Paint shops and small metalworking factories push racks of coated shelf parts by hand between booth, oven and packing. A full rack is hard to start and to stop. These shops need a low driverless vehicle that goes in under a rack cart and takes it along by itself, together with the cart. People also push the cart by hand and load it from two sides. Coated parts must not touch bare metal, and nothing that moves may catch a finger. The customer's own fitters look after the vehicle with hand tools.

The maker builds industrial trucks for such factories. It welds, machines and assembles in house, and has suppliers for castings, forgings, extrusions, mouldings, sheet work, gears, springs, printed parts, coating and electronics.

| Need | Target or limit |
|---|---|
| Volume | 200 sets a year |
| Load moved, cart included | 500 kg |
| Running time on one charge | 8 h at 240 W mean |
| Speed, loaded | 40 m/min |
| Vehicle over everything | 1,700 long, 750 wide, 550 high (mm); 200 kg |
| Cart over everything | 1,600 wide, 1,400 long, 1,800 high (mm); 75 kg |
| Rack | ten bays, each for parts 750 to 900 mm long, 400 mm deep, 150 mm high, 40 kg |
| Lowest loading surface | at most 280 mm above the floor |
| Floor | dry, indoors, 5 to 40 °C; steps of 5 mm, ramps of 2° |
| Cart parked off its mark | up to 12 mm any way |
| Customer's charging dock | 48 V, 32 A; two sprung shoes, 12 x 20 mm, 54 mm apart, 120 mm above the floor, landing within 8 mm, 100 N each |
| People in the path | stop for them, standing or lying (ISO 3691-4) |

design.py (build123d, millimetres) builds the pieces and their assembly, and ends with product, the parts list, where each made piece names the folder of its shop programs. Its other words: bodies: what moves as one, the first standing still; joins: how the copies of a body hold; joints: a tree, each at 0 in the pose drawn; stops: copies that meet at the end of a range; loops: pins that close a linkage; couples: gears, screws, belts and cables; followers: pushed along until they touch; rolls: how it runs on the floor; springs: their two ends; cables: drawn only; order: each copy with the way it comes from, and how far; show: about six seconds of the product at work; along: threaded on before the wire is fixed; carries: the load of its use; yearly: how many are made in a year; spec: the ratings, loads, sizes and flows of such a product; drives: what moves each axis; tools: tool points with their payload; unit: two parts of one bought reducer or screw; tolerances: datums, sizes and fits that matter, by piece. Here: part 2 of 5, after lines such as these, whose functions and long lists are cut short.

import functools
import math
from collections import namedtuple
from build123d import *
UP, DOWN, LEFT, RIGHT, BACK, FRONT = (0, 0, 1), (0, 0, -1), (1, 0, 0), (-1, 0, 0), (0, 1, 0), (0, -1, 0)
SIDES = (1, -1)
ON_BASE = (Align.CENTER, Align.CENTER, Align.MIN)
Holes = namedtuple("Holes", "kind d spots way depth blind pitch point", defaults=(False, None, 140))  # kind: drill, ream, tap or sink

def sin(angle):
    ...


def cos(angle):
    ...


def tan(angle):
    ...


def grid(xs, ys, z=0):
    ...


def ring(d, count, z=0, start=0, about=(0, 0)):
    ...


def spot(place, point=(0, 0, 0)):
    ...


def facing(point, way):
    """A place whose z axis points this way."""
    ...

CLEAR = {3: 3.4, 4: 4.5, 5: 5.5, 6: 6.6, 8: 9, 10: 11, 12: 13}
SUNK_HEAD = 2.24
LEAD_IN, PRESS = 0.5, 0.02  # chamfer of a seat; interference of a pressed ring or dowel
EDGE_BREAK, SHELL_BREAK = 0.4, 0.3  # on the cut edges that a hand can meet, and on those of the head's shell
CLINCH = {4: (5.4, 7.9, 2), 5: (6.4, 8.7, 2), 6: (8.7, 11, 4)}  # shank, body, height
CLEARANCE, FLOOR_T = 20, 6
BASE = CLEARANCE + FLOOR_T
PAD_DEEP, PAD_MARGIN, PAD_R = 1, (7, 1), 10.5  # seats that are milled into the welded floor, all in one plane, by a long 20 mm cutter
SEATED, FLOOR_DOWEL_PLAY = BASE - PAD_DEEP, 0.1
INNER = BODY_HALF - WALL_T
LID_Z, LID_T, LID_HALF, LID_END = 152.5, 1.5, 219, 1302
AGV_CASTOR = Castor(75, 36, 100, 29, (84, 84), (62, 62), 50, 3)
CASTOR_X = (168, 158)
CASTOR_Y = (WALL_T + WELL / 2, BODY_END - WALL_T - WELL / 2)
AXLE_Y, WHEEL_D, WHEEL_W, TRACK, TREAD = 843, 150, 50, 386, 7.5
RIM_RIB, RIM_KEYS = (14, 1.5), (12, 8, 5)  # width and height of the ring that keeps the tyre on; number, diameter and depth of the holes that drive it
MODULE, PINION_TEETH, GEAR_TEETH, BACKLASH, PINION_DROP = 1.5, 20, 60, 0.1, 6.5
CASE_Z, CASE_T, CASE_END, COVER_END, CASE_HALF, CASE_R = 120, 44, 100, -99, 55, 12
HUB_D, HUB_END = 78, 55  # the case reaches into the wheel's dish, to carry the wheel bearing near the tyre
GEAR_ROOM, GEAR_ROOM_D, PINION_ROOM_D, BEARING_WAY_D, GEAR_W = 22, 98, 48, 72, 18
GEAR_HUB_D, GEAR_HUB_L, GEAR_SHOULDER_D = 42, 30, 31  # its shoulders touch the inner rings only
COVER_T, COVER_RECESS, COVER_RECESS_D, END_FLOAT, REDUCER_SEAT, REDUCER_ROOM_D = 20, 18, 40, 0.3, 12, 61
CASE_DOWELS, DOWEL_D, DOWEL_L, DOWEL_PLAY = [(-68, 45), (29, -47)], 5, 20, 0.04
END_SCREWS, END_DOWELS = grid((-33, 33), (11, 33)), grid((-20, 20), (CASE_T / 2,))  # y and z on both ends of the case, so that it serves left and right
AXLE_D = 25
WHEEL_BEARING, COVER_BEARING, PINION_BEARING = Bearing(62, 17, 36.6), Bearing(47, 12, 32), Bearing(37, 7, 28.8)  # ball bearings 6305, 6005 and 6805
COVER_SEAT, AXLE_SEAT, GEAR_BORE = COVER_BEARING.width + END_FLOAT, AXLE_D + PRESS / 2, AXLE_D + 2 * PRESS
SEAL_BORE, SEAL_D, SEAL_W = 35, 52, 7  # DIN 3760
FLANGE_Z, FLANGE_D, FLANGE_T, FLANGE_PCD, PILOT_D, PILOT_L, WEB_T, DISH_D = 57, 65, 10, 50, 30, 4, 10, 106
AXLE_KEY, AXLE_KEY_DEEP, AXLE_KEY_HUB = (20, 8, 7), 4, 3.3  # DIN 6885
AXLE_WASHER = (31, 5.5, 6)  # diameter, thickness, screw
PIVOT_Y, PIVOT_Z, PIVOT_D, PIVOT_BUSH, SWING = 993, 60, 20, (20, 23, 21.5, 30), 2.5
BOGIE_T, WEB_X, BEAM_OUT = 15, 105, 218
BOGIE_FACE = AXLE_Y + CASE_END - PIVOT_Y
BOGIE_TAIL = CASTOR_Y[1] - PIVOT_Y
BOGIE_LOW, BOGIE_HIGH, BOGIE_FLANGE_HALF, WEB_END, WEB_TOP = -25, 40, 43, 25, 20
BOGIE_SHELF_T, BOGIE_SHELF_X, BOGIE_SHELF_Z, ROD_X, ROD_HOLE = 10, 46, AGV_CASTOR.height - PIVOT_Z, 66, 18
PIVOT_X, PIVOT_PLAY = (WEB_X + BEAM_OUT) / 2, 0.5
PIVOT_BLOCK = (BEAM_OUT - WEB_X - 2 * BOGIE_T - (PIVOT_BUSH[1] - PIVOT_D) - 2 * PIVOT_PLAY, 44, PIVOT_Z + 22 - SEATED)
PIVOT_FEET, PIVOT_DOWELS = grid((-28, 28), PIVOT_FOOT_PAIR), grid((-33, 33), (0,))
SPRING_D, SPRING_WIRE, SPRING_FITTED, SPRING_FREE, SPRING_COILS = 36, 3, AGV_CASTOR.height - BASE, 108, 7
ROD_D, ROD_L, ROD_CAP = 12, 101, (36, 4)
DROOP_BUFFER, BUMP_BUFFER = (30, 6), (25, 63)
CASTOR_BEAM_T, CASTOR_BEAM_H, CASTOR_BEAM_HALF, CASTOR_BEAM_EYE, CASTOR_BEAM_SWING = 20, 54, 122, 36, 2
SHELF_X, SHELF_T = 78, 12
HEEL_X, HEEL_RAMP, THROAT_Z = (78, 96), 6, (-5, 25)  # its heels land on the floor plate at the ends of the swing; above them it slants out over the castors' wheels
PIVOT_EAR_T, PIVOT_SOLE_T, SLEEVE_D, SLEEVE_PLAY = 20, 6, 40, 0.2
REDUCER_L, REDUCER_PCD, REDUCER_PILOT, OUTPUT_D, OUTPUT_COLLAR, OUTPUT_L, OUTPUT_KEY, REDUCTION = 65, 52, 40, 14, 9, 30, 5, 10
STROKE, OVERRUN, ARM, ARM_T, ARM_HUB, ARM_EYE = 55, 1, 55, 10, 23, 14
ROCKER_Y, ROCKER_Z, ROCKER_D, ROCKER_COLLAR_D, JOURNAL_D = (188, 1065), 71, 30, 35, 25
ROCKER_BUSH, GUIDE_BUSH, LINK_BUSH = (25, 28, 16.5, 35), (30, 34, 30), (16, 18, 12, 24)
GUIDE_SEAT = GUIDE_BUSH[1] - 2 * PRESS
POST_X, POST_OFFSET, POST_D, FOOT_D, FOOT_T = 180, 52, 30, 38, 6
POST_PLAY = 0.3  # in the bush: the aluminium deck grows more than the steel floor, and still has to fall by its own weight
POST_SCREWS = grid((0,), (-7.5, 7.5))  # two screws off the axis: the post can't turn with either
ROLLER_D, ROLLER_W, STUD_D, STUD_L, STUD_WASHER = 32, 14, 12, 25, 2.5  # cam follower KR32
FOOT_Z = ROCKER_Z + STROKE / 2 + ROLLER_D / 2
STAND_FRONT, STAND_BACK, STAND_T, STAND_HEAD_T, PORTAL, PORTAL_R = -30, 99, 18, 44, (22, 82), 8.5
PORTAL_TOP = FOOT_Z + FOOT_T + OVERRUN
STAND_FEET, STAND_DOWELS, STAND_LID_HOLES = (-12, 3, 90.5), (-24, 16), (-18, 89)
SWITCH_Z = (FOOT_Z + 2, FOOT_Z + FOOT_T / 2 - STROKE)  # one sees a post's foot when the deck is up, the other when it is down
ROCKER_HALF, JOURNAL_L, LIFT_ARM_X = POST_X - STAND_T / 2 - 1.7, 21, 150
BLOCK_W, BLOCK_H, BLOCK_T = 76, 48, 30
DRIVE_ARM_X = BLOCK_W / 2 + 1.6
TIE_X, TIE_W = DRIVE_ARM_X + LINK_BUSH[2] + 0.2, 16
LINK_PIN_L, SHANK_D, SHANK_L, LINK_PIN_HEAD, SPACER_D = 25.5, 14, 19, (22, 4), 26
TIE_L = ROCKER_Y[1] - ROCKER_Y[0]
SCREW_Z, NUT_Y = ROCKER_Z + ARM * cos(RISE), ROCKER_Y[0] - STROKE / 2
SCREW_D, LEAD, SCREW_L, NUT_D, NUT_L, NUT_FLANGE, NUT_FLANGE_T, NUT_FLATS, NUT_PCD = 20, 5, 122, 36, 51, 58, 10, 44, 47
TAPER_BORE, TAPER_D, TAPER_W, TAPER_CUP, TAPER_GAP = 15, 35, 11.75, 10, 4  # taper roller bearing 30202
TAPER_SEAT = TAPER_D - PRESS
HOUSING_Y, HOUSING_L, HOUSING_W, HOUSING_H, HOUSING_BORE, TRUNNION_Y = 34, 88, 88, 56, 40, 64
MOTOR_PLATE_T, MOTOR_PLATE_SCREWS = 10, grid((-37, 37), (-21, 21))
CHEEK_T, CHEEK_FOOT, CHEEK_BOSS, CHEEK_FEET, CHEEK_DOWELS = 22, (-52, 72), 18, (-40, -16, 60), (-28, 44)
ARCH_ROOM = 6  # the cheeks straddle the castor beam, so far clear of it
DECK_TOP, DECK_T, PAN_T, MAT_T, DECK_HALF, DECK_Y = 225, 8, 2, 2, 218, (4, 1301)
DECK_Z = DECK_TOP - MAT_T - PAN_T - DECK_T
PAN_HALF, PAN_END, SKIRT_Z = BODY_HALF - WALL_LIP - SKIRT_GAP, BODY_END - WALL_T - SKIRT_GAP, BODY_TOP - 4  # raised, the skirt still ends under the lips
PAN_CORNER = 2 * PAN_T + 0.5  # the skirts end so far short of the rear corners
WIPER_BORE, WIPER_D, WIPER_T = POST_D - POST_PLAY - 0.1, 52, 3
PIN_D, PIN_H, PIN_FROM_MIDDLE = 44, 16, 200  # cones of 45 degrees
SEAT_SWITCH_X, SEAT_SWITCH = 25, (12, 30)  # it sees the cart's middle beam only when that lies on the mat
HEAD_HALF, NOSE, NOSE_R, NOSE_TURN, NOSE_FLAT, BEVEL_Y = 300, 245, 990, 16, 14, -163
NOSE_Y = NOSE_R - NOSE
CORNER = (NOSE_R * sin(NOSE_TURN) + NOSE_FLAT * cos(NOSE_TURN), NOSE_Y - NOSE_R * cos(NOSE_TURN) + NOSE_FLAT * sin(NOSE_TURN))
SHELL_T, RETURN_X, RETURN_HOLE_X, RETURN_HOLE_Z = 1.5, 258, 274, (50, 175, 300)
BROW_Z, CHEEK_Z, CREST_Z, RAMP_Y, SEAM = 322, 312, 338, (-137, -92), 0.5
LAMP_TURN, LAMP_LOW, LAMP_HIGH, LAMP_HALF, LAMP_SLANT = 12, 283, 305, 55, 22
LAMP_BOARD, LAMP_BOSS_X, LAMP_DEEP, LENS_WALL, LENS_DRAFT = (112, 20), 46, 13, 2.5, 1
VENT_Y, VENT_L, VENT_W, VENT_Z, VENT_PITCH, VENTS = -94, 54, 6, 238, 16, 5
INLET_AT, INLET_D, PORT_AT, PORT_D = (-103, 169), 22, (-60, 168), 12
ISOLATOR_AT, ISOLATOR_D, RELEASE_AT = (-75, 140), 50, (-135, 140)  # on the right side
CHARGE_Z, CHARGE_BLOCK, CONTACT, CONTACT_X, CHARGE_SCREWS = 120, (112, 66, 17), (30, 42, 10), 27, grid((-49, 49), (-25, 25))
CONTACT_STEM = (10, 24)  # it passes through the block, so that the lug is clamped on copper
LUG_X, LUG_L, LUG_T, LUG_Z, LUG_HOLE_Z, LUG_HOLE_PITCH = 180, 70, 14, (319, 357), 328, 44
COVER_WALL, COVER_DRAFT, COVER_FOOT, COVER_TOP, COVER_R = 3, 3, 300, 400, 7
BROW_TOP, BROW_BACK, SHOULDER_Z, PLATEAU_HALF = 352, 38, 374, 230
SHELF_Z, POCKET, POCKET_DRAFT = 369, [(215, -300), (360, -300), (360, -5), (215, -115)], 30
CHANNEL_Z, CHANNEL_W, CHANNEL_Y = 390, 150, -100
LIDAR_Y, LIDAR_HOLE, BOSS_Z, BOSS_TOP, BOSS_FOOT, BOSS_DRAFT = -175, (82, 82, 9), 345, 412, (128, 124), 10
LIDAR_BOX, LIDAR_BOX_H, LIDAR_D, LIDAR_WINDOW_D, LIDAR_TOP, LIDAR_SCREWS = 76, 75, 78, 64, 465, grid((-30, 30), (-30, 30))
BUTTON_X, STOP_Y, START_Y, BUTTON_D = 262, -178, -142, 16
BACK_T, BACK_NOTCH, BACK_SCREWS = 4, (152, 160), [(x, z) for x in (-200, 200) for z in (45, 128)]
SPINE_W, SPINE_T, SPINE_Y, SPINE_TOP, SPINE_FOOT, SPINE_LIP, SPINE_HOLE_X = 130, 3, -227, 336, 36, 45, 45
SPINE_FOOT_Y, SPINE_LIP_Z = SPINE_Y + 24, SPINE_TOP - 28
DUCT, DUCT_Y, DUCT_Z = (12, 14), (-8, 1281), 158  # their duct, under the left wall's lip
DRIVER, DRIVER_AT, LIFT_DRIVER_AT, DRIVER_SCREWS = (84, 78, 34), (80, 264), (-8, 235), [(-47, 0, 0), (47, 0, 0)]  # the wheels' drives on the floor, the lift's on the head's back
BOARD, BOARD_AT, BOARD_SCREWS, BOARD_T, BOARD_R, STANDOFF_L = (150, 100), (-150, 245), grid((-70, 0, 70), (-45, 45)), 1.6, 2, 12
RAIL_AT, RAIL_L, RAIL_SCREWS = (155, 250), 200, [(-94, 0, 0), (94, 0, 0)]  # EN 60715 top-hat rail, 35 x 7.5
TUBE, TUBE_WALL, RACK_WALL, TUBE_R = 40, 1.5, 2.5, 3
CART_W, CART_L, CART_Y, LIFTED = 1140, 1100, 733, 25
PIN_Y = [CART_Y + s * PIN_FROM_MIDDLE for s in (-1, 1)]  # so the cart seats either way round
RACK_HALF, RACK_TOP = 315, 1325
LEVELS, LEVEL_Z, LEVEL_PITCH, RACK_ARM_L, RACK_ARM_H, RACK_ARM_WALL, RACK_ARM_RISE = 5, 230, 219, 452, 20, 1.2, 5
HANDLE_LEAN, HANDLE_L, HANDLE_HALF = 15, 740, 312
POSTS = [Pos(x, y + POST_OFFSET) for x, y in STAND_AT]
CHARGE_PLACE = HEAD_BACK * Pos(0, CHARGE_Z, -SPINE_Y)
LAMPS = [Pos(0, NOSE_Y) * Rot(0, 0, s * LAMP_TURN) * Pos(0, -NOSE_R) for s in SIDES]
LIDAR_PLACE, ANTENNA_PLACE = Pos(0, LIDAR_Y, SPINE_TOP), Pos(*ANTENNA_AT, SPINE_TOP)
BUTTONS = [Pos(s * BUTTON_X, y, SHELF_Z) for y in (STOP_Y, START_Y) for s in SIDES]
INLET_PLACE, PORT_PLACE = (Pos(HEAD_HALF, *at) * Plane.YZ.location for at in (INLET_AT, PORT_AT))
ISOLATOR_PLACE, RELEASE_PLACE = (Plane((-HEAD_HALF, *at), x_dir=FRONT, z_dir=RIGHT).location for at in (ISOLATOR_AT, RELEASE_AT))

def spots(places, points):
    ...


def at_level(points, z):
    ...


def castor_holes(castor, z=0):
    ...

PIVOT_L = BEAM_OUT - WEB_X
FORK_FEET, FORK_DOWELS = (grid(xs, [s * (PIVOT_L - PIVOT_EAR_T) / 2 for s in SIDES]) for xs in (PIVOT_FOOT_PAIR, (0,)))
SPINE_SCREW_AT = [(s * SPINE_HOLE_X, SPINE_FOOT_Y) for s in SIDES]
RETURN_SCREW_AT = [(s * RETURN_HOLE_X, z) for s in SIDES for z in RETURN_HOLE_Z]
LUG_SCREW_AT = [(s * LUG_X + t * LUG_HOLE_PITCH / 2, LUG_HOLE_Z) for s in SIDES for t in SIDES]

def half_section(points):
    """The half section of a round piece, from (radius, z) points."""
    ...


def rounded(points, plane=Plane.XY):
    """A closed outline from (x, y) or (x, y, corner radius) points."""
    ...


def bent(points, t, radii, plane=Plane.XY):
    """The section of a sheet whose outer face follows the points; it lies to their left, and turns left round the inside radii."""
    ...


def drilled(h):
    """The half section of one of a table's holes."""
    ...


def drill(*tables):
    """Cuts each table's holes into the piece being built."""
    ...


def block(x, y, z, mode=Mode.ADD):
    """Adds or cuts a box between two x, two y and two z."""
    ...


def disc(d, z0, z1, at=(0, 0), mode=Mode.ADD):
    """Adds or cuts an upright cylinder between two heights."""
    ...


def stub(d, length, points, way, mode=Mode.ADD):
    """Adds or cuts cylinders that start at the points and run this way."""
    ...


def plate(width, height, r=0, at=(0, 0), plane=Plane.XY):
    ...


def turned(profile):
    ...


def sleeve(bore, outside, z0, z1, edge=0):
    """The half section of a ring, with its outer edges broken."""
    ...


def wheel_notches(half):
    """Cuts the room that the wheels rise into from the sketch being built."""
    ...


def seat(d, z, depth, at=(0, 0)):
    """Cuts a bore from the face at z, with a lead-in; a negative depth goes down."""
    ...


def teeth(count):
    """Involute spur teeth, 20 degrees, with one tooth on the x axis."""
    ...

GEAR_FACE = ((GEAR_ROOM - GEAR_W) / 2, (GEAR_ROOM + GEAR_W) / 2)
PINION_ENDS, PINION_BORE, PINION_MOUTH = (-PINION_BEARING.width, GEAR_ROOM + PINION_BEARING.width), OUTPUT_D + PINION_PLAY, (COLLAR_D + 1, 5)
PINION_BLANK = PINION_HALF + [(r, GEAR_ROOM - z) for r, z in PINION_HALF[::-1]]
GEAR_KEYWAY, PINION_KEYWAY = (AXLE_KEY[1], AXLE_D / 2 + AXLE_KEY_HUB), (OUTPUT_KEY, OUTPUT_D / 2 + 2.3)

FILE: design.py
def make_wheel_gear():
    with BuildPart() as gear:
        with Locations((0, 0, GEAR_FACE[0])):
            add(extrude(teeth(GEAR_TEETH), GEAR_W, UP, mode=Mode.PRIVATE))
        disc(GEAR_SHOULDER_D, 0, GEAR_HUB_L)
        disc(GEAR_HUB_D, GEAR_FACE[1], GEAR_HUB_L - 1)
        seat(GEAR_BORE, 0, GEAR_HUB_L)
        seat(GEAR_BORE, GEAR_HUB_L, -GEAR_HUB_L)
        block((0, GEAR_KEYWAY[1]), (-GEAR_KEYWAY[0] / 2, GEAR_KEYWAY[0] / 2), (0, GEAR_HUB_L), Mode.SUBTRACT)
    return gear.part


def make_pinion():
    with BuildPart() as pinion:
        extrude(teeth(PINION_TEETH), GEAR_ROOM, UP)
        disc(AXLE_SEAT + LEAD_IN, *PINION_ENDS)
        revolve(half_section(PINION_BLANK), Axis.Z, mode=Mode.INTERSECT)
        block((0, PINION_KEYWAY[1]), (-PINION_KEYWAY[0] / 2, PINION_KEYWAY[0] / 2), PINION_ENDS, Mode.SUBTRACT)
    return pinion.part


SHAFT_END, SHAFT_SHOULDER, WHEEL_FACE, PILOT_R = END_FLOAT - COVER_BEARING.width, GEAR_HUB_L + WHEEL_BEARING.width, FLANGE_Z + FLANGE_T, PILOT_D / 2 - 0.04
WHEEL_SHAFT = [(0, SHAFT_END), (AXLE_D / 2 - 1, SHAFT_END), (AXLE_SEAT / 2, SHAFT_END + 1), (AXLE_SEAT / 2, SHAFT_SHOULDER), (SEAL_BORE / 2 - 0.4, SHAFT_SHOULDER), (SEAL_BORE / 2, SHAFT_SHOULDER + 1.5),
               (SEAL_BORE / 2, HUB_END), (SEAL_BORE / 2 + FLANGE_Z - HUB_END, FLANGE_Z), (FLANGE_D / 2 - 0.5, FLANGE_Z), (FLANGE_D / 2, FLANGE_Z + 0.5), (FLANGE_D / 2, WHEEL_FACE - 0.5), (FLANGE_D / 2 - 0.5, WHEEL_FACE),
               (PILOT_R, WHEEL_FACE), (PILOT_R, WHEEL_FACE + PILOT_L - 1), (PILOT_D / 2 - 1, WHEEL_FACE + PILOT_L), (0, WHEEL_FACE + PILOT_L)]
SHAFT_END_TAP = Holes("tap", AXLE_WASHER[2], [(0, 0, SHAFT_END)], UP, 13, True)
FLANGE_TAPS = Holes("tap", 6, ring(FLANGE_PCD, 6, WHEEL_FACE), DOWN, FLANGE_T)
KEY_SEAT_W = AXLE_KEY[1] - PRESS  # P9
KEY_SEAT = Plane((AXLE_D / 2 - AXLE_KEY_DEEP, 0, GEAR_HUB_L / 2), x_dir=UP, z_dir=LEFT)


def make_wheel_shaft():
    with BuildPart() as shaft:
        revolve(half_section(WHEEL_SHAFT), Axis.Z)
        with BuildSketch(KEY_SEAT):
            SlotOverall(AXLE_KEY[0], KEY_SEAT_W)
        extrude(amount=AXLE_KEY[2], mode=Mode.SUBTRACT)
        drill(SHAFT_END_TAP, FLANGE_TAPS)
    return shaft.part


def end_washer(d, t, screw):
    return [(CLEAR[screw] / 2, 0), (d / 2, 0), (d / 2, t - 0.5), (d / 2 - 0.5, t), (SUNK_HEAD * screw / 2, t), (CLEAR[screw] / 2, t - (SUNK_HEAD * screw - CLEAR[screw]) / 2)]


def make_axle_washer():
    return turned(end_washer(*AXLE_WASHER))


WHEEL_IN = TRACK / 2 - WHEEL_W / 2 - CASE_Z - WHEEL_FACE  # from the web's inner face
WHEEL_OUT, WHEEL_MIDDLE, RIM_D = WHEEL_IN + WHEEL_W, WHEEL_IN + WHEEL_W / 2, WHEEL_D - 2 * TREAD
RIM = [(RIM_D / 2 + rise, WHEEL_MIDDLE + s * (half - rise)) for s in (-1, 1) for half, rise in ((WHEEL_W / 2, 0), (RIM_RIB[0] / 2, 0), (RIM_RIB[0] / 2, RIM_RIB[1]))[::-s]]
WHEEL_CENTRE = [(PILOT_D / 2, LEAD_IN), (PILOT_D / 2 + LEAD_IN, 0), (DISH_D / 2 - 3, 0), (DISH_D / 2, -3), (DISH_D / 2, WHEEL_IN + 1), (DISH_D / 2 + 1, WHEEL_IN), *RIM,
                (DISH_D / 2 + 1, WHEEL_OUT), (DISH_D / 2, WHEEL_OUT - 1), (DISH_D / 2, WEB_T + 3), (DISH_D / 2 - 3, WEB_T), (PILOT_D / 2, WEB_T)]
WHEEL_HOLES = Holes("drill", CLEAR[6], ring(FLANGE_PCD, 6, WEB_T), DOWN, WEB_T)
JACKING_TAPS = Holes("tap", 6, ring(FLANGE_PCD, 2, WEB_T, 30), DOWN, WEB_T)
KEY_HOLES = [Holes("drill", RIM_KEYS[1], [p], (-x, -y, 0), RIM_KEYS[2], True, point=118)
             for p, (x, y, _) in zip(ring(RIM_D + 2 * RIM_RIB[1], RIM_KEYS[0], WHEEL_MIDDLE), ring(2, RIM_KEYS[0]))]


def make_wheel_centre():
    with BuildPart() as centre:
        revolve(half_section(WHEEL_CENTRE), Axis.Z)
        drill(WHEEL_HOLES, JACKING_TAPS, *KEY_HOLES)
    return centre.part


def make_tyre():
    crown = WHEEL_D / 2
    with BuildPart() as tyre:
        revolve(rounded([*RIM[::-1], (crown - 0.5, WHEEL_IN, 4), (crown, WHEEL_MIDDLE), (crown - 0.5, WHEEL_OUT, 4)], Plane.XZ), Axis.Z)
        with Locations(*[facing(h.spots[0], h.way) for h in KEY_HOLES]):  # the melt fills the rim's holes, and these studs carry the torque
            add(turned(drilled(KEY_HOLES[0])))
    return tyre.part


# Bogie: four laser-cut plates, welded in a jig. Both sides are made of the same plates
AXLE_Z = WHEEL_D / 2 - PIVOT_Z
BOGIE_FLANGE_HOLES = Holes("drill", CLEAR[8], [(CASE_Z + z, BOGIE_FACE, AXLE_Z + y) for y, z, _ in END_SCREWS], BACK, BOGIE_T)
BOGIE_DOWELS = Holes("ream", DOWEL_D - PRESS, [(CASE_Z + z, BOGIE_FACE, AXLE_Z + y) for y, z, _ in END_DOWELS], BACK, BOGIE_T)
BOGIE_BORE = Holes("ream", PIVOT_D, [(BOGIE_T / 2, 0, 0)], RIGHT, BOGIE_T)
WEB_SET_TAP = Holes("tap", 5, [(0, 0, WEB_TOP)], DOWN, WEB_TOP - 8)
BOGIE_SHELF_TAPS = Holes("tap", 8, [(CASTOR_X[1] + y, x, BOGIE_SHELF_T / 2) for x, y, _ in castor_holes(AGV_CASTOR)], DOWN, BOGIE_SHELF_T)


def make_bogie_flange():
    with BuildPart() as flange:
        block((WEB_X, BEAM_OUT), (BOGIE_FACE, BOGIE_FACE + BOGIE_T), (AXLE_Z - BOGIE_FLANGE_HALF, AXLE_Z + BOGIE_FLANGE_HALF))
        drill(BOGIE_FLANGE_HOLES, BOGIE_DOWELS)
    return flange.part


def make_bogie_web():
    front = BOGIE_FACE + BOGIE_T
    with BuildPart() as web:
        extrude(rounded([(front, BOGIE_LOW), (WEB_END, BOGIE_LOW, 15), (WEB_END, WEB_TOP, 15), (front, WEB_TOP)], Plane.YZ), BOGIE_T / 2, both=True)
        drill(BOGIE_BORE, WEB_SET_TAP)
    return web.part


def make_bogie_beam():
    """It passes under the lift stand's head, and rises over the castor."""
    front, near, far = BOGIE_FACE + BOGIE_T, BOGIE_TAIL - AGV_CASTOR.plate[0] / 2, BOGIE_TAIL + AGV_CASTOR.plate[0] / 2
    low, high = AGV_CASTOR.d + 3 - PIVOT_Z, BOGIE_SHELF_Z + BOGIE_SHELF_T + 6
    with BuildPart() as beam:
        extrude(rounded([(front, BOGIE_LOW), (WEB_END, BOGIE_LOW, 40), (near, low, 40), (far, low, 5), (far, high, 5), (near - 8, high, 20), (near - 38, BOGIE_HIGH, 20), (front, BOGIE_HIGH)], Plane.YZ), BOGIE_T / 2, both=True)
        drill(BOGIE_BORE)
    return beam.part


def make_bogie_shelf():
    half, root = AGV_CASTOR.plate[0] / 2, BEAM_OUT - BOGIE_T
    with BuildPart() as shelf:
        extrude(rounded([(root, -half), (root, half), (BOGIE_SHELF_X, half, 30), (BOGIE_SHELF_X, -half, 30)]), BOGIE_SHELF_T / 2, both=True)
        drill(BOGIE_SHELF_TAPS, Holes("drill", ROD_HOLE, [(ROD_X, 0, BOGIE_SHELF_T / 2)], DOWN, BOGIE_SHELF_T))
    return shelf.part


def feet(screws, dowels, way=UP):
    """The holes of a piece that stands on a milled seat of the floor."""
    return Holes("tap", 8, screws, way, 17, True), Holes("ream", DOWEL_D - PRESS, dowels, way, DOWEL_L - FLOOR_T + PAD_DEEP + 1, True)


PIVOT_BLOCK_FEET, PIVOT_BORE_Z = feet(PIVOT_FEET, PIVOT_DOWELS), PIVOT_Z - SEATED
PIVOT_BLOCK_OUTLINE = [(s * PIVOT_BLOCK[1] / 2, *top) for s, top in ((-1, (0,)), (1, (0,)), (1, (PIVOT_BLOCK[2], 12)), (-1, (PIVOT_BLOCK[2], 12)))]


def make_pivot_block():
    with BuildPart() as pedestal:
        extrude(rounded(PIVOT_BLOCK_OUTLINE, Plane.YZ), PIVOT_BLOCK[0] / 2, both=True)
        with Locations(*[facing((s * PIVOT_BLOCK[0] / 2, 0, PIVOT_BORE_Z), (-s, 0, 0)) for s in SIDES]):
            seat(PIVOT_BUSH[1], 0, PIVOT_BLOCK[0])
        drill(*PIVOT_BLOCK_FEET)
    return pedestal.part


PIN_R, PIN_GROOVE = PIVOT_D / 2 - 0.02, (PIVOT_L + 1, PIVOT_L + 2.3)  # groove for DIN 471 20 x 1.2
PIVOT_PIN = [(0, -3), (12, -3), (12.5, -2.5), (12.5, 0), (PIN_R, 0), (PIN_R, PIN_GROOVE[0]), (9.5, PIN_GROOVE[0]), (9.5, PIN_GROOVE[1]), (PIN_R, PIN_GROOVE[1]), (PIN_R, PIVOT_L + 5), (PIN_R - 1, PIVOT_L + 6), (0, PIVOT_L + 6)]


def make_pivot_pin():
    return turned(PIVOT_PIN)


SPRING_ROD = sleeve(0, ROD_D, 0, ROD_L)
ROD_TAPS = [Holes("tap", 8, [(0, 0, z)], way, 16, True) for z, way in ((ROD_L, DOWN), (0, UP))]


def make_spring_rod():
    with BuildPart() as rod:
        revolve(half_section(SPRING_ROD), Axis.Z)
        drill(*ROD_TAPS)
    return rod.part


def make_rod_cap():
    return turned(sleeve(CLEAR[8], ROD_CAP[0], 0, ROD_CAP[1]))


def make_suspension_spring():
    return turned(sleeve(SPRING_D - 2 * SPRING_WIRE, SPRING_D, 0, SPRING_FITTED))


def make_droop_buffer():
    return turned(sleeve(ROD_D + 0.5, DROOP_BUFFER[0], 0, DROOP_BUFFER[1]))


# Castor beam: a laser-cut plate, a sleeve and two shelves, welded in a jig. Its fork holds the pin at both ends
FORK_GAP = PIVOT_L - 2 * PIVOT_EAR_T
SLEEVE_HALF, SLEEVE_BORE_R, SLEEVE_SEAT_R = (FORK_GAP - (PIVOT_BUSH[1] - PIVOT_D)) / 2 - PIVOT_PLAY, PIVOT_BUSH[1] / 2, (CASTOR_BEAM_EYE - SLEEVE_PLAY) / 2
PIVOT_SLEEVE = [(SLEEVE_BORE_R, LEAD_IN - SLEEVE_HALF), (SLEEVE_BORE_R + LEAD_IN, -SLEEVE_HALF), (SLEEVE_D / 2 - LEAD_IN, -SLEEVE_HALF), (SLEEVE_D / 2, LEAD_IN - SLEEVE_HALF),
                (SLEEVE_D / 2, -CASTOR_BEAM_T / 2), (SLEEVE_SEAT_R, -CASTOR_BEAM_T / 2),
                (SLEEVE_SEAT_R, SLEEVE_HALF - LEAD_IN), (SLEEVE_SEAT_R - LEAD_IN, SLEEVE_HALF), (SLEEVE_BORE_R + LEAD_IN, SLEEVE_HALF), (SLEEVE_BORE_R, SLEEVE_HALF - LEAD_IN)]
SLEEVE_BORE = Holes("ream", PIVOT_BUSH[1], [(0, 0, SLEEVE_HALF)], DOWN, 2 * SLEEVE_HALF)
SHELF_TAPS = Holes("tap", 8, [(CASTOR_X[0] + y, x, AGV_CASTOR.height + SHELF_T) for x, y, _ in castor_holes(AGV_CASTOR)], DOWN, SHELF_T)

FORK_HALF = [(PIVOT_L / 2, 0), (PIVOT_L / 2, PIVOT_BLOCK[2]), (FORK_GAP / 2, PIVOT_BLOCK[2]), (FORK_GAP / 2, PIVOT_SOLE_T, PORTAL_R)]
FORK_BORE = Holes("ream", PIVOT_D, [(0, -PIVOT_L / 2, PIVOT_BORE_Z)], BACK, PIVOT_L)
FORK_SET_TAP = Holes("tap", 5, [(0, (PIVOT_L - PIVOT_EAR_T) / 2, PIVOT_BLOCK[2])], DOWN, PIVOT_BLOCK[2] - PIVOT_BORE_Z - 8)
FORK_FOOT_HOLES = feet(FORK_FEET, FORK_DOWELS)


def both_halves(half):
    """A symmetric outline, from the points of its right half."""
    return [*half, *[(-x, *rest) for x, *rest in half[::-1]]]


def make_castor_beam():
    edge, top = CASTOR_BEAM_H / 2, AGV_CASTOR.height - PIVOT_Z
    heel = [(x, (BASE - PIVOT_Z + x * sin(CASTOR_BEAM_SWING)) / cos(CASTOR_BEAM_SWING), 2) for x in HEEL_X]  # slanted, so that it lands flat
    half = [(HEEL_X[0] - HEEL_RAMP, -edge, 10), *heel, (HEEL_X[1], THROAT_Z[0], 30), (CASTOR_BEAM_HALF, THROAT_Z[1], 10), (CASTOR_BEAM_HALF, top), (SHELF_X, top), (SHELF_X, edge, 10)]
    with BuildPart() as beam:
        extrude(rounded(both_halves(half), Plane.XZ), CASTOR_BEAM_T / 2, both=True)
        stub(CASTOR_BEAM_EYE, CASTOR_BEAM_T, [(0, -CASTOR_BEAM_T / 2, 0)], BACK, Mode.SUBTRACT)
    return beam.part


def make_pivot_sleeve():
    return turned(PIVOT_SLEEVE)


def make_castor_shelf():
    end = CASTOR_X[0] + AGV_CASTOR.plate[1] / 2
    with BuildPart() as shelf:
        extrude(plate(end - SHELF_X, AGV_CASTOR.plate[0], 7, ((SHELF_X + end) / 2, 0), Plane.XY.offset(AGV_CASTOR.height)), SHELF_T)
        drill(SHELF_TAPS)
    return shelf.part


def make_pivot_fork():
    with BuildPart() as fork:
        extrude(rounded(both_halves(FORK_HALF), Plane.YZ), PIVOT_BLOCK[1] / 2, both=True)
        with Locations(facing(FORK_BORE.spots[0], FORK_BORE.way)):
            seat(PIVOT_D, 0, PIVOT_L)
        drill(FORK_SET_TAP, *FORK_FOOT_HOLES)
    return fork.part


# Lift: a ball screw pulls two rockers, whose rollers push four posts up. The deck comes down by its weight, and its skirt closes the gap under it
STAND_H, STAND_BORE_Z, STAND_HEAD_Z = LID_Z - SEATED, ROCKER_Z - SEATED, PORTAL_TOP - SEATED
STAND_OUTLINE = [(STAND_FRONT, 0), (PORTAL[0], 0), (PORTAL[0], STAND_HEAD_Z, PORTAL_R), (PORTAL[1], STAND_HEAD_Z, PORTAL_R), (PORTAL[1], 0), (STAND_BACK, 0), (STAND_BACK, STAND_H), (STAND_FRONT, STAND_H)]
STAND_FOOT_HOLES = feet(grid((0,), STAND_FEET), grid((0,), STAND_DOWELS))
STAND_LID_TAPS = Holes("tap", 5, [(0, y, STAND_H) for y in STAND_LID_HOLES], DOWN, 10, True)
STAND_SWITCH_TAPS = Holes("tap", 8, [(0, STAND_BACK, z - SEATED) for z in SWITCH_Z], FRONT, STAND_BACK - PORTAL[1] + 5, pitch=1)


def make_lift_stand():
    with BuildPart() as stand:
        extrude(rounded(STAND_OUTLINE, Plane.YZ), STAND_HEAD_T / 2, both=True)
        for s in SIDES:
            block((s * STAND_T / 2, s * STAND_HEAD_T), (STAND_FRONT, STAND_BACK), (0, STAND_HEAD_Z), Mode.SUBTRACT)
        with Locations(*[facing((s * STAND_T / 2, 0, STAND_BORE_Z), (-s, 0, 0)) for s in SIDES]):
            seat(ROCKER_BUSH[1], 0, STAND_T)
        seat(GUIDE_SEAT, STAND_H, STAND_HEAD_Z - STAND_H, (0, POST_OFFSET))
        drill(*STAND_FOOT_HOLES, STAND_LID_TAPS, STAND_SWITCH_TAPS)
    return stand.part


POST_L, POST_R = DECK_Z - FOOT_Z, (POST_D - POST_PLAY) / 2
LIFT_POST = [(0, 0), (FOOT_D / 2 - 0.5, 0), (FOOT_D / 2, 0.5), (FOOT_D / 2, FOOT_T), (POST_R, FOOT_T), (POST_R, POST_L - 1), (POST_R - 1, POST_L), (0, POST_L)]
POST_TAPS = Holes("tap", 8, at_level(POST_SCREWS, POST_L), DOWN, 14, True)


def make_lift_post():
    with BuildPart() as post:
        revolve(half_section(LIFT_POST), Axis.Z)
        drill(POST_TAPS)
    return post.part


JOURNAL_R, CENTRE_HOLE = JOURNAL_D / 2 - 0.05, 4
# The drive arms are welded against the collar in the middle, which sets the width between them
ROCKER_END = [(ROCKER_COLLAR_D / 2, DRIVE_ARM_X), (ROCKER_D / 2, DRIVE_ARM_X), (ROCKER_D / 2, ROCKER_HALF - 0.5), (ROCKER_D / 2 - 0.5, ROCKER_HALF), (JOURNAL_R, ROCKER_HALF), (JOURNAL_R, ROCKER_HALF + JOURNAL_L - 1), (JOURNAL_R - 1, ROCKER_HALF + JOURNAL_L),
              (CENTRE_HOLE / 2, ROCKER_HALF + JOURNAL_L), (0, ROCKER_HALF + JOURNAL_L - CENTRE_HOLE / 2)]
ROCKER_SHAFT = [(r, -z) for r, z in ROCKER_END[::-1]] + ROCKER_END


def make_rocker_shaft():
    return turned(ROCKER_SHAFT)


def lever(eye):
    slope = math.degrees(math.asin((ARM_HUB - ARM_EYE) / ARM))
    with BuildPart() as arm:
        with BuildSketch():
            with BuildLine():
                hub, end = [(ARM_HUB * sin(slope), s * ARM_HUB * cos(slope)) for s in SIDES], [(ARM + ARM_EYE * sin(slope), s * ARM_EYE * cos(slope)) for s in SIDES]
                ThreePointArc(hub[0], (-ARM_HUB, 0), hub[1])
                ThreePointArc(end[0], (ARM + ARM_EYE, 0), end[1])
                Line(hub[0], end[0])
                Line(hub[1], end[1])
            make_face()
            Circle(ROCKER_D / 2 + 0.15, mode=Mode.SUBTRACT)
        extrude(amount=ARM_T)
        drill(eye)
    return arm.part


LIFT_ARM_EYE = Holes("ream", STUD_D, [(ARM, 0, ARM_T)], DOWN, ARM_T)
DRIVE_ARM_EYE = Holes("ream", LINK_BUSH[1], [(ARM, 0, ARM_T)], DOWN, ARM_T)
TIE_EYES = Holes("ream", LINK_BUSH[1], [(0, 0, ARM_T), (TIE_L, 0, ARM_T)], DOWN, ARM_T)


def make_lift_arm():
    return lever(LIFT_ARM_EYE)


def make_drive_arm():
    return lever(DRIVE_ARM_EYE)


def make_tie_bar():
    with BuildPart() as bar:
        with BuildSketch() as outline:
            Rectangle(TIE_L, TIE_W, align=(Align.MIN, Align.CENTER))
            with Locations((0, 0), (TIE_L, 0)):
                Circle(ARM_EYE)
            fillet([v for v in outline.vertices() if abs(abs(v.Y) - TIE_W / 2) < 0.01], 20)
        extrude(amount=ARM_T)
        drill(TIE_EYES)
    return bar.part


LINK_PIN_R, SHANK_R = LINK_BUSH[0] / 2 - 0.02, (SHANK_D + 1.5 * PRESS) / 2
LINK_PIN = [(0, -SHANK_L), (SHANK_R - 0.5, -SHANK_L), (SHANK_R, 1.5 - SHANK_L), (SHANK_R, 0), (LINK_PIN_R - 0.3, 0), (LINK_PIN_R, 0.8), (LINK_PIN_R, LINK_PIN_L), (LINK_PIN_HEAD[0] / 2, LINK_PIN_L),
            (LINK_PIN_HEAD[0] / 2, LINK_PIN_L + LINK_PIN_HEAD[1] - 0.5), (LINK_PIN_HEAD[0] / 2 - 0.5, LINK_PIN_L + LINK_PIN_HEAD[1]), (0, LINK_PIN_L + LINK_PIN_HEAD[1])]
PULLER_TAP = Holes("tap", 6, [(0, 0, LINK_PIN[-1][1])], DOWN, 9, True)


def make_link_pin():
    """Its shank is pressed deep into a reamed hole, and so takes the bending. The thread is for a puller."""
    with BuildPart() as pin:
        revolve(half_section(LINK_PIN), Axis.Z)
        drill(PULLER_TAP)
    return pin.part


TIE_SPACER = sleeve(SHANK_D, SPACER_D, -BLOCK_W / 2, BLOCK_W / 2, 0.5)


def make_tie_spacer():
    return turned(TIE_SPACER)


BLOCK_NUT_TAPS = Holes("tap", 5, ring(NUT_PCD, 4, BLOCK_T / 2, 45), DOWN, 12, True)
BLOCK_PIN_HOLES = Holes("ream", SHANK_D, [(BLOCK_W / 2, 0, 0)], RIGHT, BLOCK_W)


def make_nut_block():
    with BuildPart() as crosshead:
        extrude(plate(BLOCK_W, BLOCK_H, 4), BLOCK_T / 2, both=True)
        seat(NUT_D, BLOCK_T / 2, -BLOCK_T)
        drill(BLOCK_NUT_TAPS, BLOCK_PIN_HOLES)
    return crosshead.part


HOUSING_SEATS = (HOUSING_L - TAPER_W - TAPER_GAP, HOUSING_L - TAPER_W)  # the rib between the two cups
HOUSING_ROOM, HOUSING_RIB_D, TRUNNION_AT = HOUSING_SEATS[0] - TAPER_W, 31, TRUNNION_Y - HOUSING_Y
HOUSING_TAPS = Holes("tap", 5, MOTOR_PLATE_SCREWS, UP, 12, True)
TRUNNION_HOLES = Holes("ream", SHANK_D, [(HOUSING_W / 2, 0, TRUNNION_AT)], RIGHT, HOUSING_W)
COUPLING_WINDOWS = Holes("drill", 14, [(0, HOUSING_H / 2, z) for z in (11, 35)], FRONT, (HOUSING_H - HOUSING_BORE) / 2 + 2)


def make_screw_housing():
    with BuildPart() as housing:
        extrude(plate(HOUSING_W, HOUSING_H, 4), HOUSING_L)
        disc(HOUSING_BORE, 0, HOUSING_ROOM, mode=Mode.SUBTRACT)
        disc(HOUSING_RIB_D, 0, HOUSING_L, mode=Mode.SUBTRACT)
        disc(TAPER_SEAT, HOUSING_ROOM, HOUSING_SEATS[0], mode=Mode.SUBTRACT)
        seat(TAPER_SEAT, HOUSING_L, -TAPER_W)
        drill(HOUSING_TAPS, TRUNNION_HOLES, COUPLING_WINDOWS)
    return housing.part


MOTOR_PLATE_HOLES = Holes("drill", CLEAR[5], MOTOR_PLATE_SCREWS, DOWN, MOTOR_PLATE_T)
MOTOR_PLATE_SINKS = Holes("sink", 5, ring(REDUCER_PCD, 4, 0, 45), DOWN, MOTOR_PLATE_T)


def make_motor_plate():
    with BuildPart() as adapter:
        extrude(plate(HOUSING_W, HOUSING_H, 4), MOTOR_PLATE_T, DOWN)
        seat(REDUCER_PILOT, -MOTOR_PLATE_T, MOTOR_PLATE_T)
        drill(MOTOR_PLATE_HOLES, MOTOR_PLATE_SINKS)
    return adapter.part


CHEEK_H = SCREW_Z - SEATED
ARCH_Y, ARCH_TOP = [CASTOR_Y[0] - TRUNNION_Y + s * (CASTOR_BEAM_T / 2 + ARCH_ROOM) for s in (-1, 1)], PIVOT_Z + CASTOR_BEAM_H / 2 + ARCH_ROOM - SCREW_Z
CHEEK_ARCH = [(ARCH_Y[0], -CHEEK_H), (ARCH_Y[0], ARCH_TOP, PORTAL_R), (ARCH_Y[1], ARCH_TOP, PORTAL_R), (ARCH_Y[1], -CHEEK_H)]
CHEEK_OUTLINE = [(CHEEK_FOOT[0], -CHEEK_H), *CHEEK_ARCH, (CHEEK_FOOT[1], -CHEEK_H), (CHEEK_FOOT[1], 26 - CHEEK_H, 10), (CHEEK_BOSS - 3, CHEEK_BOSS, 16), (3 - CHEEK_BOSS, CHEEK_BOSS, 16), (CHEEK_FOOT[0], 26 - CHEEK_H, 10)]
CHEEK_BORE = Holes("ream", LINK_BUSH[1], [(0, 0, CHEEK_T / 2)], DOWN, CHEEK_T)
CHEEK_FOOT_HOLES = feet(grid(CHEEK_FEET, (-CHEEK_H,)), grid(CHEEK_DOWELS, (-CHEEK_H,)), BACK)


def make_trunnion_cheek():
    with BuildPart() as cheek:
        extrude(rounded(CHEEK_OUTLINE), CHEEK_T / 2, both=True)
        drill(CHEEK_BORE, *CHEEK_FOOT_HOLES)
    return cheek.part


POST_AT, POST_SCREW_AT, PIN_AT, SEAT_SWITCH_AT = [spot(p) for p in POSTS], spots(POSTS, POST_SCREWS), grid((0,), PIN_Y), (SEAT_SWITCH_X, CART_Y, 0)
DECK_PIN_SINKS = Holes("sink", 8, PIN_AT, UP, DECK_T)
SEAT_SWITCH_TAP = Holes("tap", SEAT_SWITCH[0], [SEAT_SWITCH_AT], UP, DECK_T, pitch=1)


def make_deck():
    with BuildPart() as deck:
        with BuildSketch():
            with Locations((0, sum(DECK_Y) / 2)):
                RectangleRounded(2 * DECK_HALF, DECK_Y[1] - DECK_Y[0], 5)
            wheel_notches(DECK_HALF)
        extrude(amount=DECK_T)
        drill(Holes("drill", CLEAR[8], POST_SCREW_AT, UP, DECK_T), DECK_PIN_SINKS, SEAT_SWITCH_TAP)  # each post finds its place in its bush before its screws are tightened
    return deck.part


def make_deck_pan():
    """It lies on the deck, and its skirt runs inside the body through the whole stroke. The head's back closes the front."""
    low = SKIRT_Z - DECK_Z - DECK_T
    with BuildPart() as pan:
        extrude(bent([(PAN_HALF, low), (PAN_HALF, PAN_T), (-PAN_HALF, PAN_T), (-PAN_HALF, low)], PAN_T, [PAN_T] * 2, Plane.XZ.offset(-DECK_Y[0])), PAN_END - PAN_CORNER - DECK_Y[0], BACK)
        extrude(bent([(PAN_END, low), (PAN_END, PAN_T), (PAN_END - 10, PAN_T)], PAN_T, [PAN_T], Plane.YZ), PAN_HALF - PAN_CORNER, both=True)
        drill(*[Holes("drill", d, points, UP, PAN_T) for d, points in ((CLEAR[8], POST_SCREW_AT + PIN_AT), (2 * SEAT_SWITCH[0], [SEAT_SWITCH_AT]))])
    return pan.part


def make_deck_mat():
    with BuildPart() as mat:
        extrude(plate(2 * DECK_HALF, DECK_Y[1] - DECK_Y[0] - 4, 8, (0, sum(DECK_Y) / 2)), MAT_T)
        drill(*[Holes("drill", d, points, UP, MAT_T) for d, points in ((34, POST_AT), (PIN_D + 2, PIN_AT), (2 * SEAT_SWITCH[0], [SEAT_SWITCH_AT]))])
    return mat.part


DECK_PIN_L = MAT_T + PIN_H
DECK_PIN = [(0, 0), (PIN_D / 2, 0), (PIN_D / 2, MAT_T), (PIN_D / 2 - PIN_H, DECK_PIN_L), (0, DECK_PIN_L)]
DECK_PIN_TAP = Holes("tap", 8, [(0, 0, 0)], UP, 12, True)


def make_deck_pin():
    with BuildPart() as pin:
        revolve(half_section(DECK_PIN), Axis.Z)
        drill(DECK_PIN_TAP)
    return pin.part


def make_wiper_ring():
    return turned(sleeve(WIPER_BORE, WIPER_D, 0, WIPER_T))


# Head
BACK_TAPS = Holes("tap", 4, [(RAIL_AT[0] + x, RAIL_AT[1], BACK_T) for x, _, _ in RAIL_SCREWS], DOWN, BACK_T)
LIFT_DRIVER_TAPS = Holes("tap", 5, [(LIFT_DRIVER_AT[0] + x, LIFT_DRIVER_AT[1], BACK_T) for x, _, _ in DRIVER_SCREWS], DOWN, BACK_T)
STANDOFF_HOLES = Holes("drill", 4.2, [(BOARD_AT[0] + x, BOARD_AT[1] + y, BACK_T) for x, y, _ in BOARD_SCREWS], DOWN, BACK_T)


def make_head_back():
    with BuildPart() as back:
        extrude(plate(2 * (HEAD_HALF - SHELL_T), CREST_Z - BASE, 2, (0, (CREST_Z + BASE) / 2)), BACK_T)
        extrude(plate(2 * BACK_NOTCH[0], 2 * BACK_NOTCH[1], 8), BACK_T, mode=Mode.SUBTRACT)
        drill(Holes("drill", CLEAR[6], at_level([*BACK_SCREWS, *[(s * SPINE_HOLE_X, SPINE_LIP_Z) for s in SIDES]], 0), UP, BACK_T),
              Holes("drill", CLEAR[6], at_level(RETURN_SCREW_AT, 0), UP, BACK_T), Holes("drill", CLEAR[5], at_level(LUG_SCREW_AT, 0), UP, BACK_T), STANDOFF_HOLES, BACK_TAPS, LIFT_DRIVER_TAPS)
        extrude(plate(DUCT[0] + 2, DUCT[1] + 2, 1, (INNER - DUCT[0] / 2, DUCT_Z)), BACK_T, mode=Mode.SUBTRACT)
    return back.part


def make_head_spine():
    path = [(-BACK_T, SPINE_TOP - SPINE_LIP), (-BACK_T, SPINE_TOP), (SPINE_Y, SPINE_TOP), (SPINE_Y, BASE), (SPINE_Y + SPINE_FOOT, BASE)]
    with BuildPart() as spine:
        extrude(bent(path, SPINE_T, [SPINE_T] * 3, Plane.YZ), SPINE_W / 2, both=True)
        extrude(plate(2 * CONTACT_X + 38, 30, 12, (0, CHARGE_Z), Plane.XZ.offset(-SPINE_Y)), SPINE_T, BACK, mode=Mode.SUBTRACT)  # room for the contacts' lugs
        drill(Holes("drill", CLINCH[4][0], spots([CHARGE_PLACE], CHARGE_SCREWS), BACK, SPINE_T),
              Holes("drill", CLEAR[5], spots([LIDAR_PLACE], LIDAR_SCREWS), DOWN, SPINE_T), Holes("drill", 26, [spot(LIDAR_PLACE)], DOWN, SPINE_T),
              Holes("drill", 12, [spot(ANTENNA_PLACE)], DOWN, SPINE_T),
              Holes("drill", CLINCH[6][0], at_level(SPINE_SCREW_AT, BASE), UP, SPINE_T),
              Holes("drill", CLINCH[6][0], [(s * SPINE_HOLE_X, -BACK_T, SPINE_LIP_Z) for s in SIDES], FRONT, SPINE_T))
    return spine.part


def lamp_notch(floor, grow):
    """The slanted notch of one lamp, down to this height, seen from the front."""
    low, high = (LAMP_HALF + grow + (z - LAMP_LOW) * tan(LAMP_SLANT) for z in (floor, CREST_Z))
    return rounded([(-low, floor), (low, floor), (high, CREST_Z), (-high, CREST_Z)], Plane.XZ)


def below_seam(lamp_floor, gap):
    """All that lies under the seam between the shell and the cover."""
    with BuildPart() as notch:
        extrude(lamp_notch(lamp_floor + gap, -gap), 20, both=True)
    with BuildPart() as below:
        profile = [(-300, 0), (20, 0), (20, CREST_Z + gap), (RAMP_Y[1], CREST_Z + gap), (RAMP_Y[0], CHEEK_Z + gap), (-300, CHEEK_Z + gap)]
        extrude(rounded(profile, Plane.YZ), HEAD_HALF + 10, both=True)
        block([s * NOSE_R * sin(LAMP_TURN) for s in SIDES], (-300, -210), (0, BROW_Z + gap))
        with Locations(*LAMPS):
            add(notch.part, mode=Mode.SUBTRACT)
    return below.part


def shell_blank():
    apex = (0, NOSE_Y - NOSE_R / cos(NOSE_TURN))
    half = [CORNER, (HEAD_HALF, BEVEL_Y), (HEAD_HALF, -BACK_T), (RETURN_X, -BACK_T)]
    bends = [4, 4, SHELL_T]
    with BuildPart() as shell:
        path = [*[(-x, y) for x, y in half[::-1]], apex, *half]
        extrude(bent(path, SHELL_T, [*bends[::-1], NOSE_R - SHELL_T, *bends], Plane.XY.offset(CLEARANCE)), CREST_Z - CLEARANCE, UP)
        add(below_seam(LAMP_LOW, 0), mode=Mode.INTERSECT)
        extrude(plate(CHARGE_BLOCK[0] + 2, CHARGE_BLOCK[1] + 2, 4, (0, CHARGE_Z), Plane.XZ.offset(NOSE)), 10, both=True, mode=Mode.SUBTRACT)
        for s in SIDES:
            with BuildSketch(Plane.YZ.offset(s * HEAD_HALF)):
                with Locations((VENT_Y, VENT_Z)):
                    with GridLocations(0, VENT_PITCH, 1, VENTS):
                        SlotOverall(VENT_L, VENT_W)
            extrude(amount=5, both=True, mode=Mode.SUBTRACT)
        drill(Holes("drill", INLET_D + 0.4, [spot(INLET_PLACE)], RIGHT, SHELL_T), Holes("drill", PORT_D + 0.4, [spot(PORT_PLACE)], RIGHT, SHELL_T),
              Holes("drill", CLINCH[5][0], [(x, -BACK_T, z) for x, z in RETURN_SCREW_AT], FRONT, SHELL_T),
              Holes("drill", ISOLATOR_D + 0.4, [spot(ISOLATOR_PLACE)], LEFT, SHELL_T), Holes("drill", BUTTON_D + 0.4, [spot(RELEASE_PLACE)], LEFT, SHELL_T))
    return shell.part


def sharp_edges(part):
    """Each sharp edge, with the two faces that meet there."""
    meeting = {}
    for face in part.faces():
        for edge in face.edges():
            meeting.setdefault(edge, []).append(face)
    return {e: f for e, f in meeting.items() if len(f) == 2 and f[0].normal_at(e @ 0.5).get_angle(f[1].normal_at(e @ 0.5)) > 2}


def make_head_shell():
    """Its outline, slots and window are broken on both faces. The round holes stay square, for the clinch nuts and flanges that close them."""
    with BuildPart() as shell:
        add(shell_blank())
        skins = [f for f in shell.faces() if f.area > SHELL_T * sum(e.length for e in f.edges()) / 2]
        chamfer([e for e, faces in sharp_edges(shell.part).items() if not e.is_closed and any(f in skins for f in faces)], SHELL_BREAK)
    return shell.part


def creases(part):
    """The sharp edges above the cover's foot."""
    return [e for e in sharp_edges(part) if (e @ 0.5).Z > COVER_FOOT + 1]


@functools.cache
def cover_body(inset):
    """The solid under the cover's outer face, or under its inner one."""
    lean = tan(COVER_DRAFT)
    spread = (BROW_Z - COVER_FOOT) * lean  # it is flush with the shell at the brow
    with BuildPart() as hollows:
        for s in SIDES:  # button shelves
            with BuildSketch(Plane.XY.offset(SHELF_Z + 40)):
                Polygon(*[(s * x, y) for x, y in POCKET[::s]], align=None)
                offset(amount=inset / cos(POCKET_DRAFT), kind=Kind.INTERSECTION)
            extrude(amount=-40 - inset, taper=POCKET_DRAFT)
        with BuildSketch(Plane.XY.offset(CHANNEL_Z + 15)):  # channel behind the lidar
            with Locations((0, CHANNEL_Y + CHANNEL_W / 2)):
                Rectangle(CHANNEL_W + 2 * inset / cos(40), CHANNEL_W + 2 * inset / cos(40))
        extrude(amount=-15 - inset, taper=40)
        fillet([e for e in hollows.edges() if e.center().Z < COVER_TOP + 4], COVER_R - COVER_WALL + inset)
    with BuildPart() as boss:
        with BuildSketch(Plane.XY.offset(BOSS_Z)):
            with Locations((0, LIDAR_Y)):
                Rectangle(*[size - 2 * inset / cos(BOSS_DRAFT) for size in BOSS_FOOT])
        extrude(amount=BOSS_TOP - BOSS_Z - inset, taper=BOSS_DRAFT)
        fillet([e for e in boss.edges() if e.center().Z > BOSS_Z + 1], COVER_R - inset)
    with BuildPart() as body:
        far = (2.5 * CORNER[0] - 1.5 * HEAD_HALF, 2.5 * CORNER[1] - 1.5 * BEVEL_Y)
        with BuildSketch(Plane.XY.offset(COVER_FOOT)):
            Polygon((-HEAD_HALF, 0), (-HEAD_HALF, BEVEL_Y), (-far[0], far[1]), far, (HEAD_HALF, BEVEL_Y), (HEAD_HALF, 0), align=None)
            offset(amount=spread - inset, kind=Kind.INTERSECTION)
        extrude(amount=130, taper=COVER_DRAFT)
        with BuildSketch(Plane.YZ):  # the brow sweeps round the nose
            Polygon((NOSE_Y + 20, COVER_FOOT - 10), (-NOSE - spread - 10 * lean, COVER_FOOT - 10), (-NOSE + (BROW_TOP - BROW_Z) * lean, BROW_TOP), (BROW_BACK - NOSE, COVER_TOP), (NOSE_Y + 20, COVER_TOP), align=None)
            offset(amount=-inset, kind=Kind.INTERSECTION)
            split(bisect_by=Plane.YZ.offset(NOSE_Y), keep=Keep.BOTTOM)
        revolve(axis=Axis((0, NOSE_Y, 0), UP), mode=Mode.INTERSECT)
        with BuildSketch(Plane.XZ):  # sloping shoulders
            slope = (COVER_TOP - SHOULDER_Z) / (HEAD_HALF - PLATEAU_HALF)
            side = [(HEAD_HALF + 10, COVER_FOOT - 10), (HEAD_HALF + 10, SHOULDER_Z - 10 * slope), (PLATEAU_HALF - 25, COVER_TOP + 25 * slope)]
            Polygon(*side, *[(-x, z) for x, z in side[::-1]], align=None)
            offset(amount=-inset, kind=Kind.INTERSECTION)
        extrude(amount=HEAD_HALF, both=True, mode=Mode.INTERSECT)
        add(hollows.part, mode=Mode.SUBTRACT)
        fillet(creases(body.part), COVER_R - inset)
        add(boss.part)
        fillet(creases(body.part), COVER_WALL + inset)
    return body.part


LIDAR_OPENING = plate(*LIDAR_HOLE, (0, LIDAR_Y), Plane.XY.offset(BOSS_TOP))


def make_head_cover():
    with BuildPart() as cover:
        add(cover_body(0))
        add(cover_body(COVER_WALL), mode=Mode.SUBTRACT)
        add(below_seam(LAMP_HIGH, SEAM), mode=Mode.SUBTRACT)
        extrude(LIDAR_OPENING, 2 * COVER_WALL, both=True, mode=Mode.SUBTRACT)
        stub(BUTTON_D + 0.2, 8, [spot(p, (0, 0, 1)) for p in BUTTONS], DOWN, Mode.SUBTRACT)
    return cover.part


# Two lugs hang from the cover's back wall and are screwed from behind, so the cover comes off alone. Their own frame: x forward from the head's back
LUG_KNEE = BROW_Z + (BACK_T - COVER_WALL / cos(COVER_DRAFT) - 0.05) / tan(COVER_DRAFT)

LUG_SECTION = [(0, LUG_Z[0]), (LUG_T, LUG_Z[0]), (LUG_T, LUG_Z[1]), ((LUG_Z[1] - LUG_KNEE) * tan(COVER_DRAFT), LUG_Z[1]), (0, LUG_KNEE)]
LUG_HOLES = Holes("drill", 5, [(0, s * LUG_HOLE_PITCH / 2, LUG_HOLE_Z) for s in SIDES], LEFT, 11, True)


def make_cover_lug():
    with BuildPart() as lug:
        extrude(rounded(LUG_SECTION, Plane.XZ), LUG_L / 2, both=True)
        drill(LUG_HOLES)
    return lug.part


LENS_PLAY, LENS_PROUD, LENS_BACK_R = 0.5, 0.5, NOSE_R - SHELL_T - LENS_WALL


def nose_disc(r, mode):
    """Cuts by, or keeps what is in, a cylinder about the nose's axis."""
    disc(2 * r, LAMP_LOW - 40, LAMP_HIGH + 40, (0, NOSE_R), mode)


def lens_body():
    """The lens without its hollow and its bosses. Its flange is glued behind the shell."""
    top, half = LAMP_HIGH - LENS_PLAY, LAMP_HALF + 16
    with BuildPart() as flange:
        block((-half, half), (0, 9), (LAMP_LOW - 9, top))
        nose_disc(NOSE_R - SHELL_T, Mode.INTERSECT)
    with BuildPart() as body:
        extrude(lamp_notch(LAMP_LOW + LENS_PLAY, -LENS_PLAY), 8, both=True)
        nose_disc(NOSE_R + LENS_PROUD, Mode.INTERSECT)
        add(flange.part)
        nose_disc(LENS_BACK_R, Mode.SUBTRACT)
        split(bisect_by=Plane((0, 9, top), z_dir=(0, -sin(LENS_DRAFT), cos(LENS_DRAFT))), keep=Keep.BOTTOM)
    return body.part


def make_lamp_lens():
    bosses = [facing((s * LAMP_BOSS_X, LAMP_DEEP, (LAMP_LOW + LAMP_HIGH) / 2), FRONT) for s in SIDES]
    long = LAMP_DEEP - 2
    with BuildPart() as hollow:
        extrude(lamp_notch(LAMP_LOW + LENS_PLAY + LENS_WALL, -LENS_PLAY - 1.5 * LENS_WALL), 9, BACK)
        split(bisect_by=Plane.XY.offset(LAMP_HIGH - LENS_PLAY - LENS_WALL), keep=Keep.BOTTOM)
        nose_disc(NOSE_R + LENS_PROUD - LENS_WALL, Mode.INTERSECT)
    with BuildPart() as lens:
        add(lens_body())
        add(hollow.part, mode=Mode.SUBTRACT)
        with Locations(*bosses):
            Cone(3, 3 + long * tan(LENS_DRAFT), long, align=ON_BASE)
            Cone(1.2, 1.1, LAMP_DEEP - 3.5, align=ON_BASE, mode=Mode.SUBTRACT)
    return lens.part


def circuit_board(size, holes):
    with BuildPart() as board:
        extrude(plate(*size, BOARD_R), BOARD_T)
        stub(3.2, BOARD_T, holes, UP, Mode.SUBTRACT)
    return board.part


LAMP_SCREWS = [(s * LAMP_BOSS_X, 0, 0) for s in SIDES]


def make_lamp_board():
    return circuit_board(LAMP_BOARD, LAMP_SCREWS)


def make_control_board():
    return circuit_board(BOARD, BOARD_SCREWS)


CONTACT_SEAT = CHARGE_BLOCK[2] - CONTACT[2] - 0.5
CONTACT_POCKETS = [plate(CONTACT[0] + 0.4, CONTACT[1] + 0.4, 4.2, (s * CONTACT_X, 0), Plane.XY.offset(CONTACT_SEAT)) for s in SIDES]
STEM_SLOTS = [plate(CONTACT_STEM[0] + 0.4, CONTACT_STEM[1] + 0.4, 4.2, (s * CONTACT_X, 0)) for s in SIDES]
CHARGE_SINKS = Holes("sink", 4, at_level(CHARGE_SCREWS, CHARGE_BLOCK[2]), DOWN, CHARGE_BLOCK[2])
CONTACT_TAP = Holes("tap", 6, [(0, 0, 0)], UP, 11, True)


def make_charge_block():
    with BuildPart() as insulator:
        extrude(plate(*CHARGE_BLOCK[:2], 3), CHARGE_BLOCK[2])
        chamfer(insulator.edges().group_by(Axis.Z)[-1], 1)
        for pocket in CONTACT_POCKETS + STEM_SLOTS:
            extrude(pocket, CHARGE_BLOCK[2], mode=Mode.SUBTRACT)
        drill(CHARGE_SINKS)
    return insulator.part


def make_charge_contact():
    with BuildPart() as contact:
        extrude(plate(*CONTACT_STEM, 4), CONTACT_SEAT)
        extrude(plate(*CONTACT[:2], 4, plane=Plane.XY.offset(CONTACT_SEAT)), CONTACT[2])
        drill(CONTACT_TAP)
    return contact.part


# Cart: sawn tube, welded in a jig. Each tube lies along its own y
def tube(start, end, high=TUBE, wall=TUBE_WALL, mitres=(0, 0), bevels=(0, 0)):
    """A mitre turns an end's cut about z, a bevel about x; both move it toward +y where x or z is positive."""
    with BuildPart() as length:
        with BuildSketch(Plane.XZ.offset(TUBE - start)):
            RectangleRounded(TUBE, high, TUBE_R)
            RectangleRounded(TUBE - 2 * wall, high - 2 * wall, TUBE_R - wall, mode=Mode.SUBTRACT)
        extrude(amount=end - start + 2 * TUBE, dir=BACK)
        for y, mitre, bevel, keep in zip((start, end), mitres, bevels, (Keep.TOP, Keep.BOTTOM)):
            split(bisect_by=Plane((0, y, 0), z_dir=(-tan(mitre), 1, -tan(bevel))), keep=keep)
    return length.part


INNER_RAIL_L, UPRIGHT_L = (CART_L - 3 * TUBE) / 2, RACK_TOP - TUBE - TUBE / 2
TUBES = {
    "end beam": dict(start=(TUBE - CART_W) / 2, end=(CART_W - TUBE) / 2, mitres=(-45, 45)),
    "side rail": dict(start=(TUBE - CART_L) / 2, end=(CART_L - TUBE) / 2, mitres=(-45, 45)),
    "middle beam": dict(start=TUBE - CART_W / 2, end=CART_W / 2 - TUBE, wall=RACK_WALL),
    "inner rail": dict(start=-INNER_RAIL_L / 2, end=INNER_RAIL_L / 2),
    "upright": dict(start=0, end=UPRIGHT_L, wall=RACK_WALL, mitres=(0, 45)),
    "top bar": dict(start=-RACK_HALF, end=RACK_HALF, wall=RACK_WALL, mitres=(-45, 45)),
    "rack arm": dict(start=0, end=RACK_ARM_L, high=RACK_ARM_H, wall=RACK_ARM_WALL, bevels=(RACK_ARM_RISE, 0)),
    "handle leg": dict(start=0, end=HANDLE_L, mitres=(HANDLE_LEAN, 0)),
    "handle bar": dict(start=TUBE / 2 - HANDLE_HALF, end=HANDLE_HALF - TUBE / 2),
}


def make_end_beam():
    return tube(**TUBES["end beam"])


def make_side_rail():
    return tube(**TUBES["side rail"])
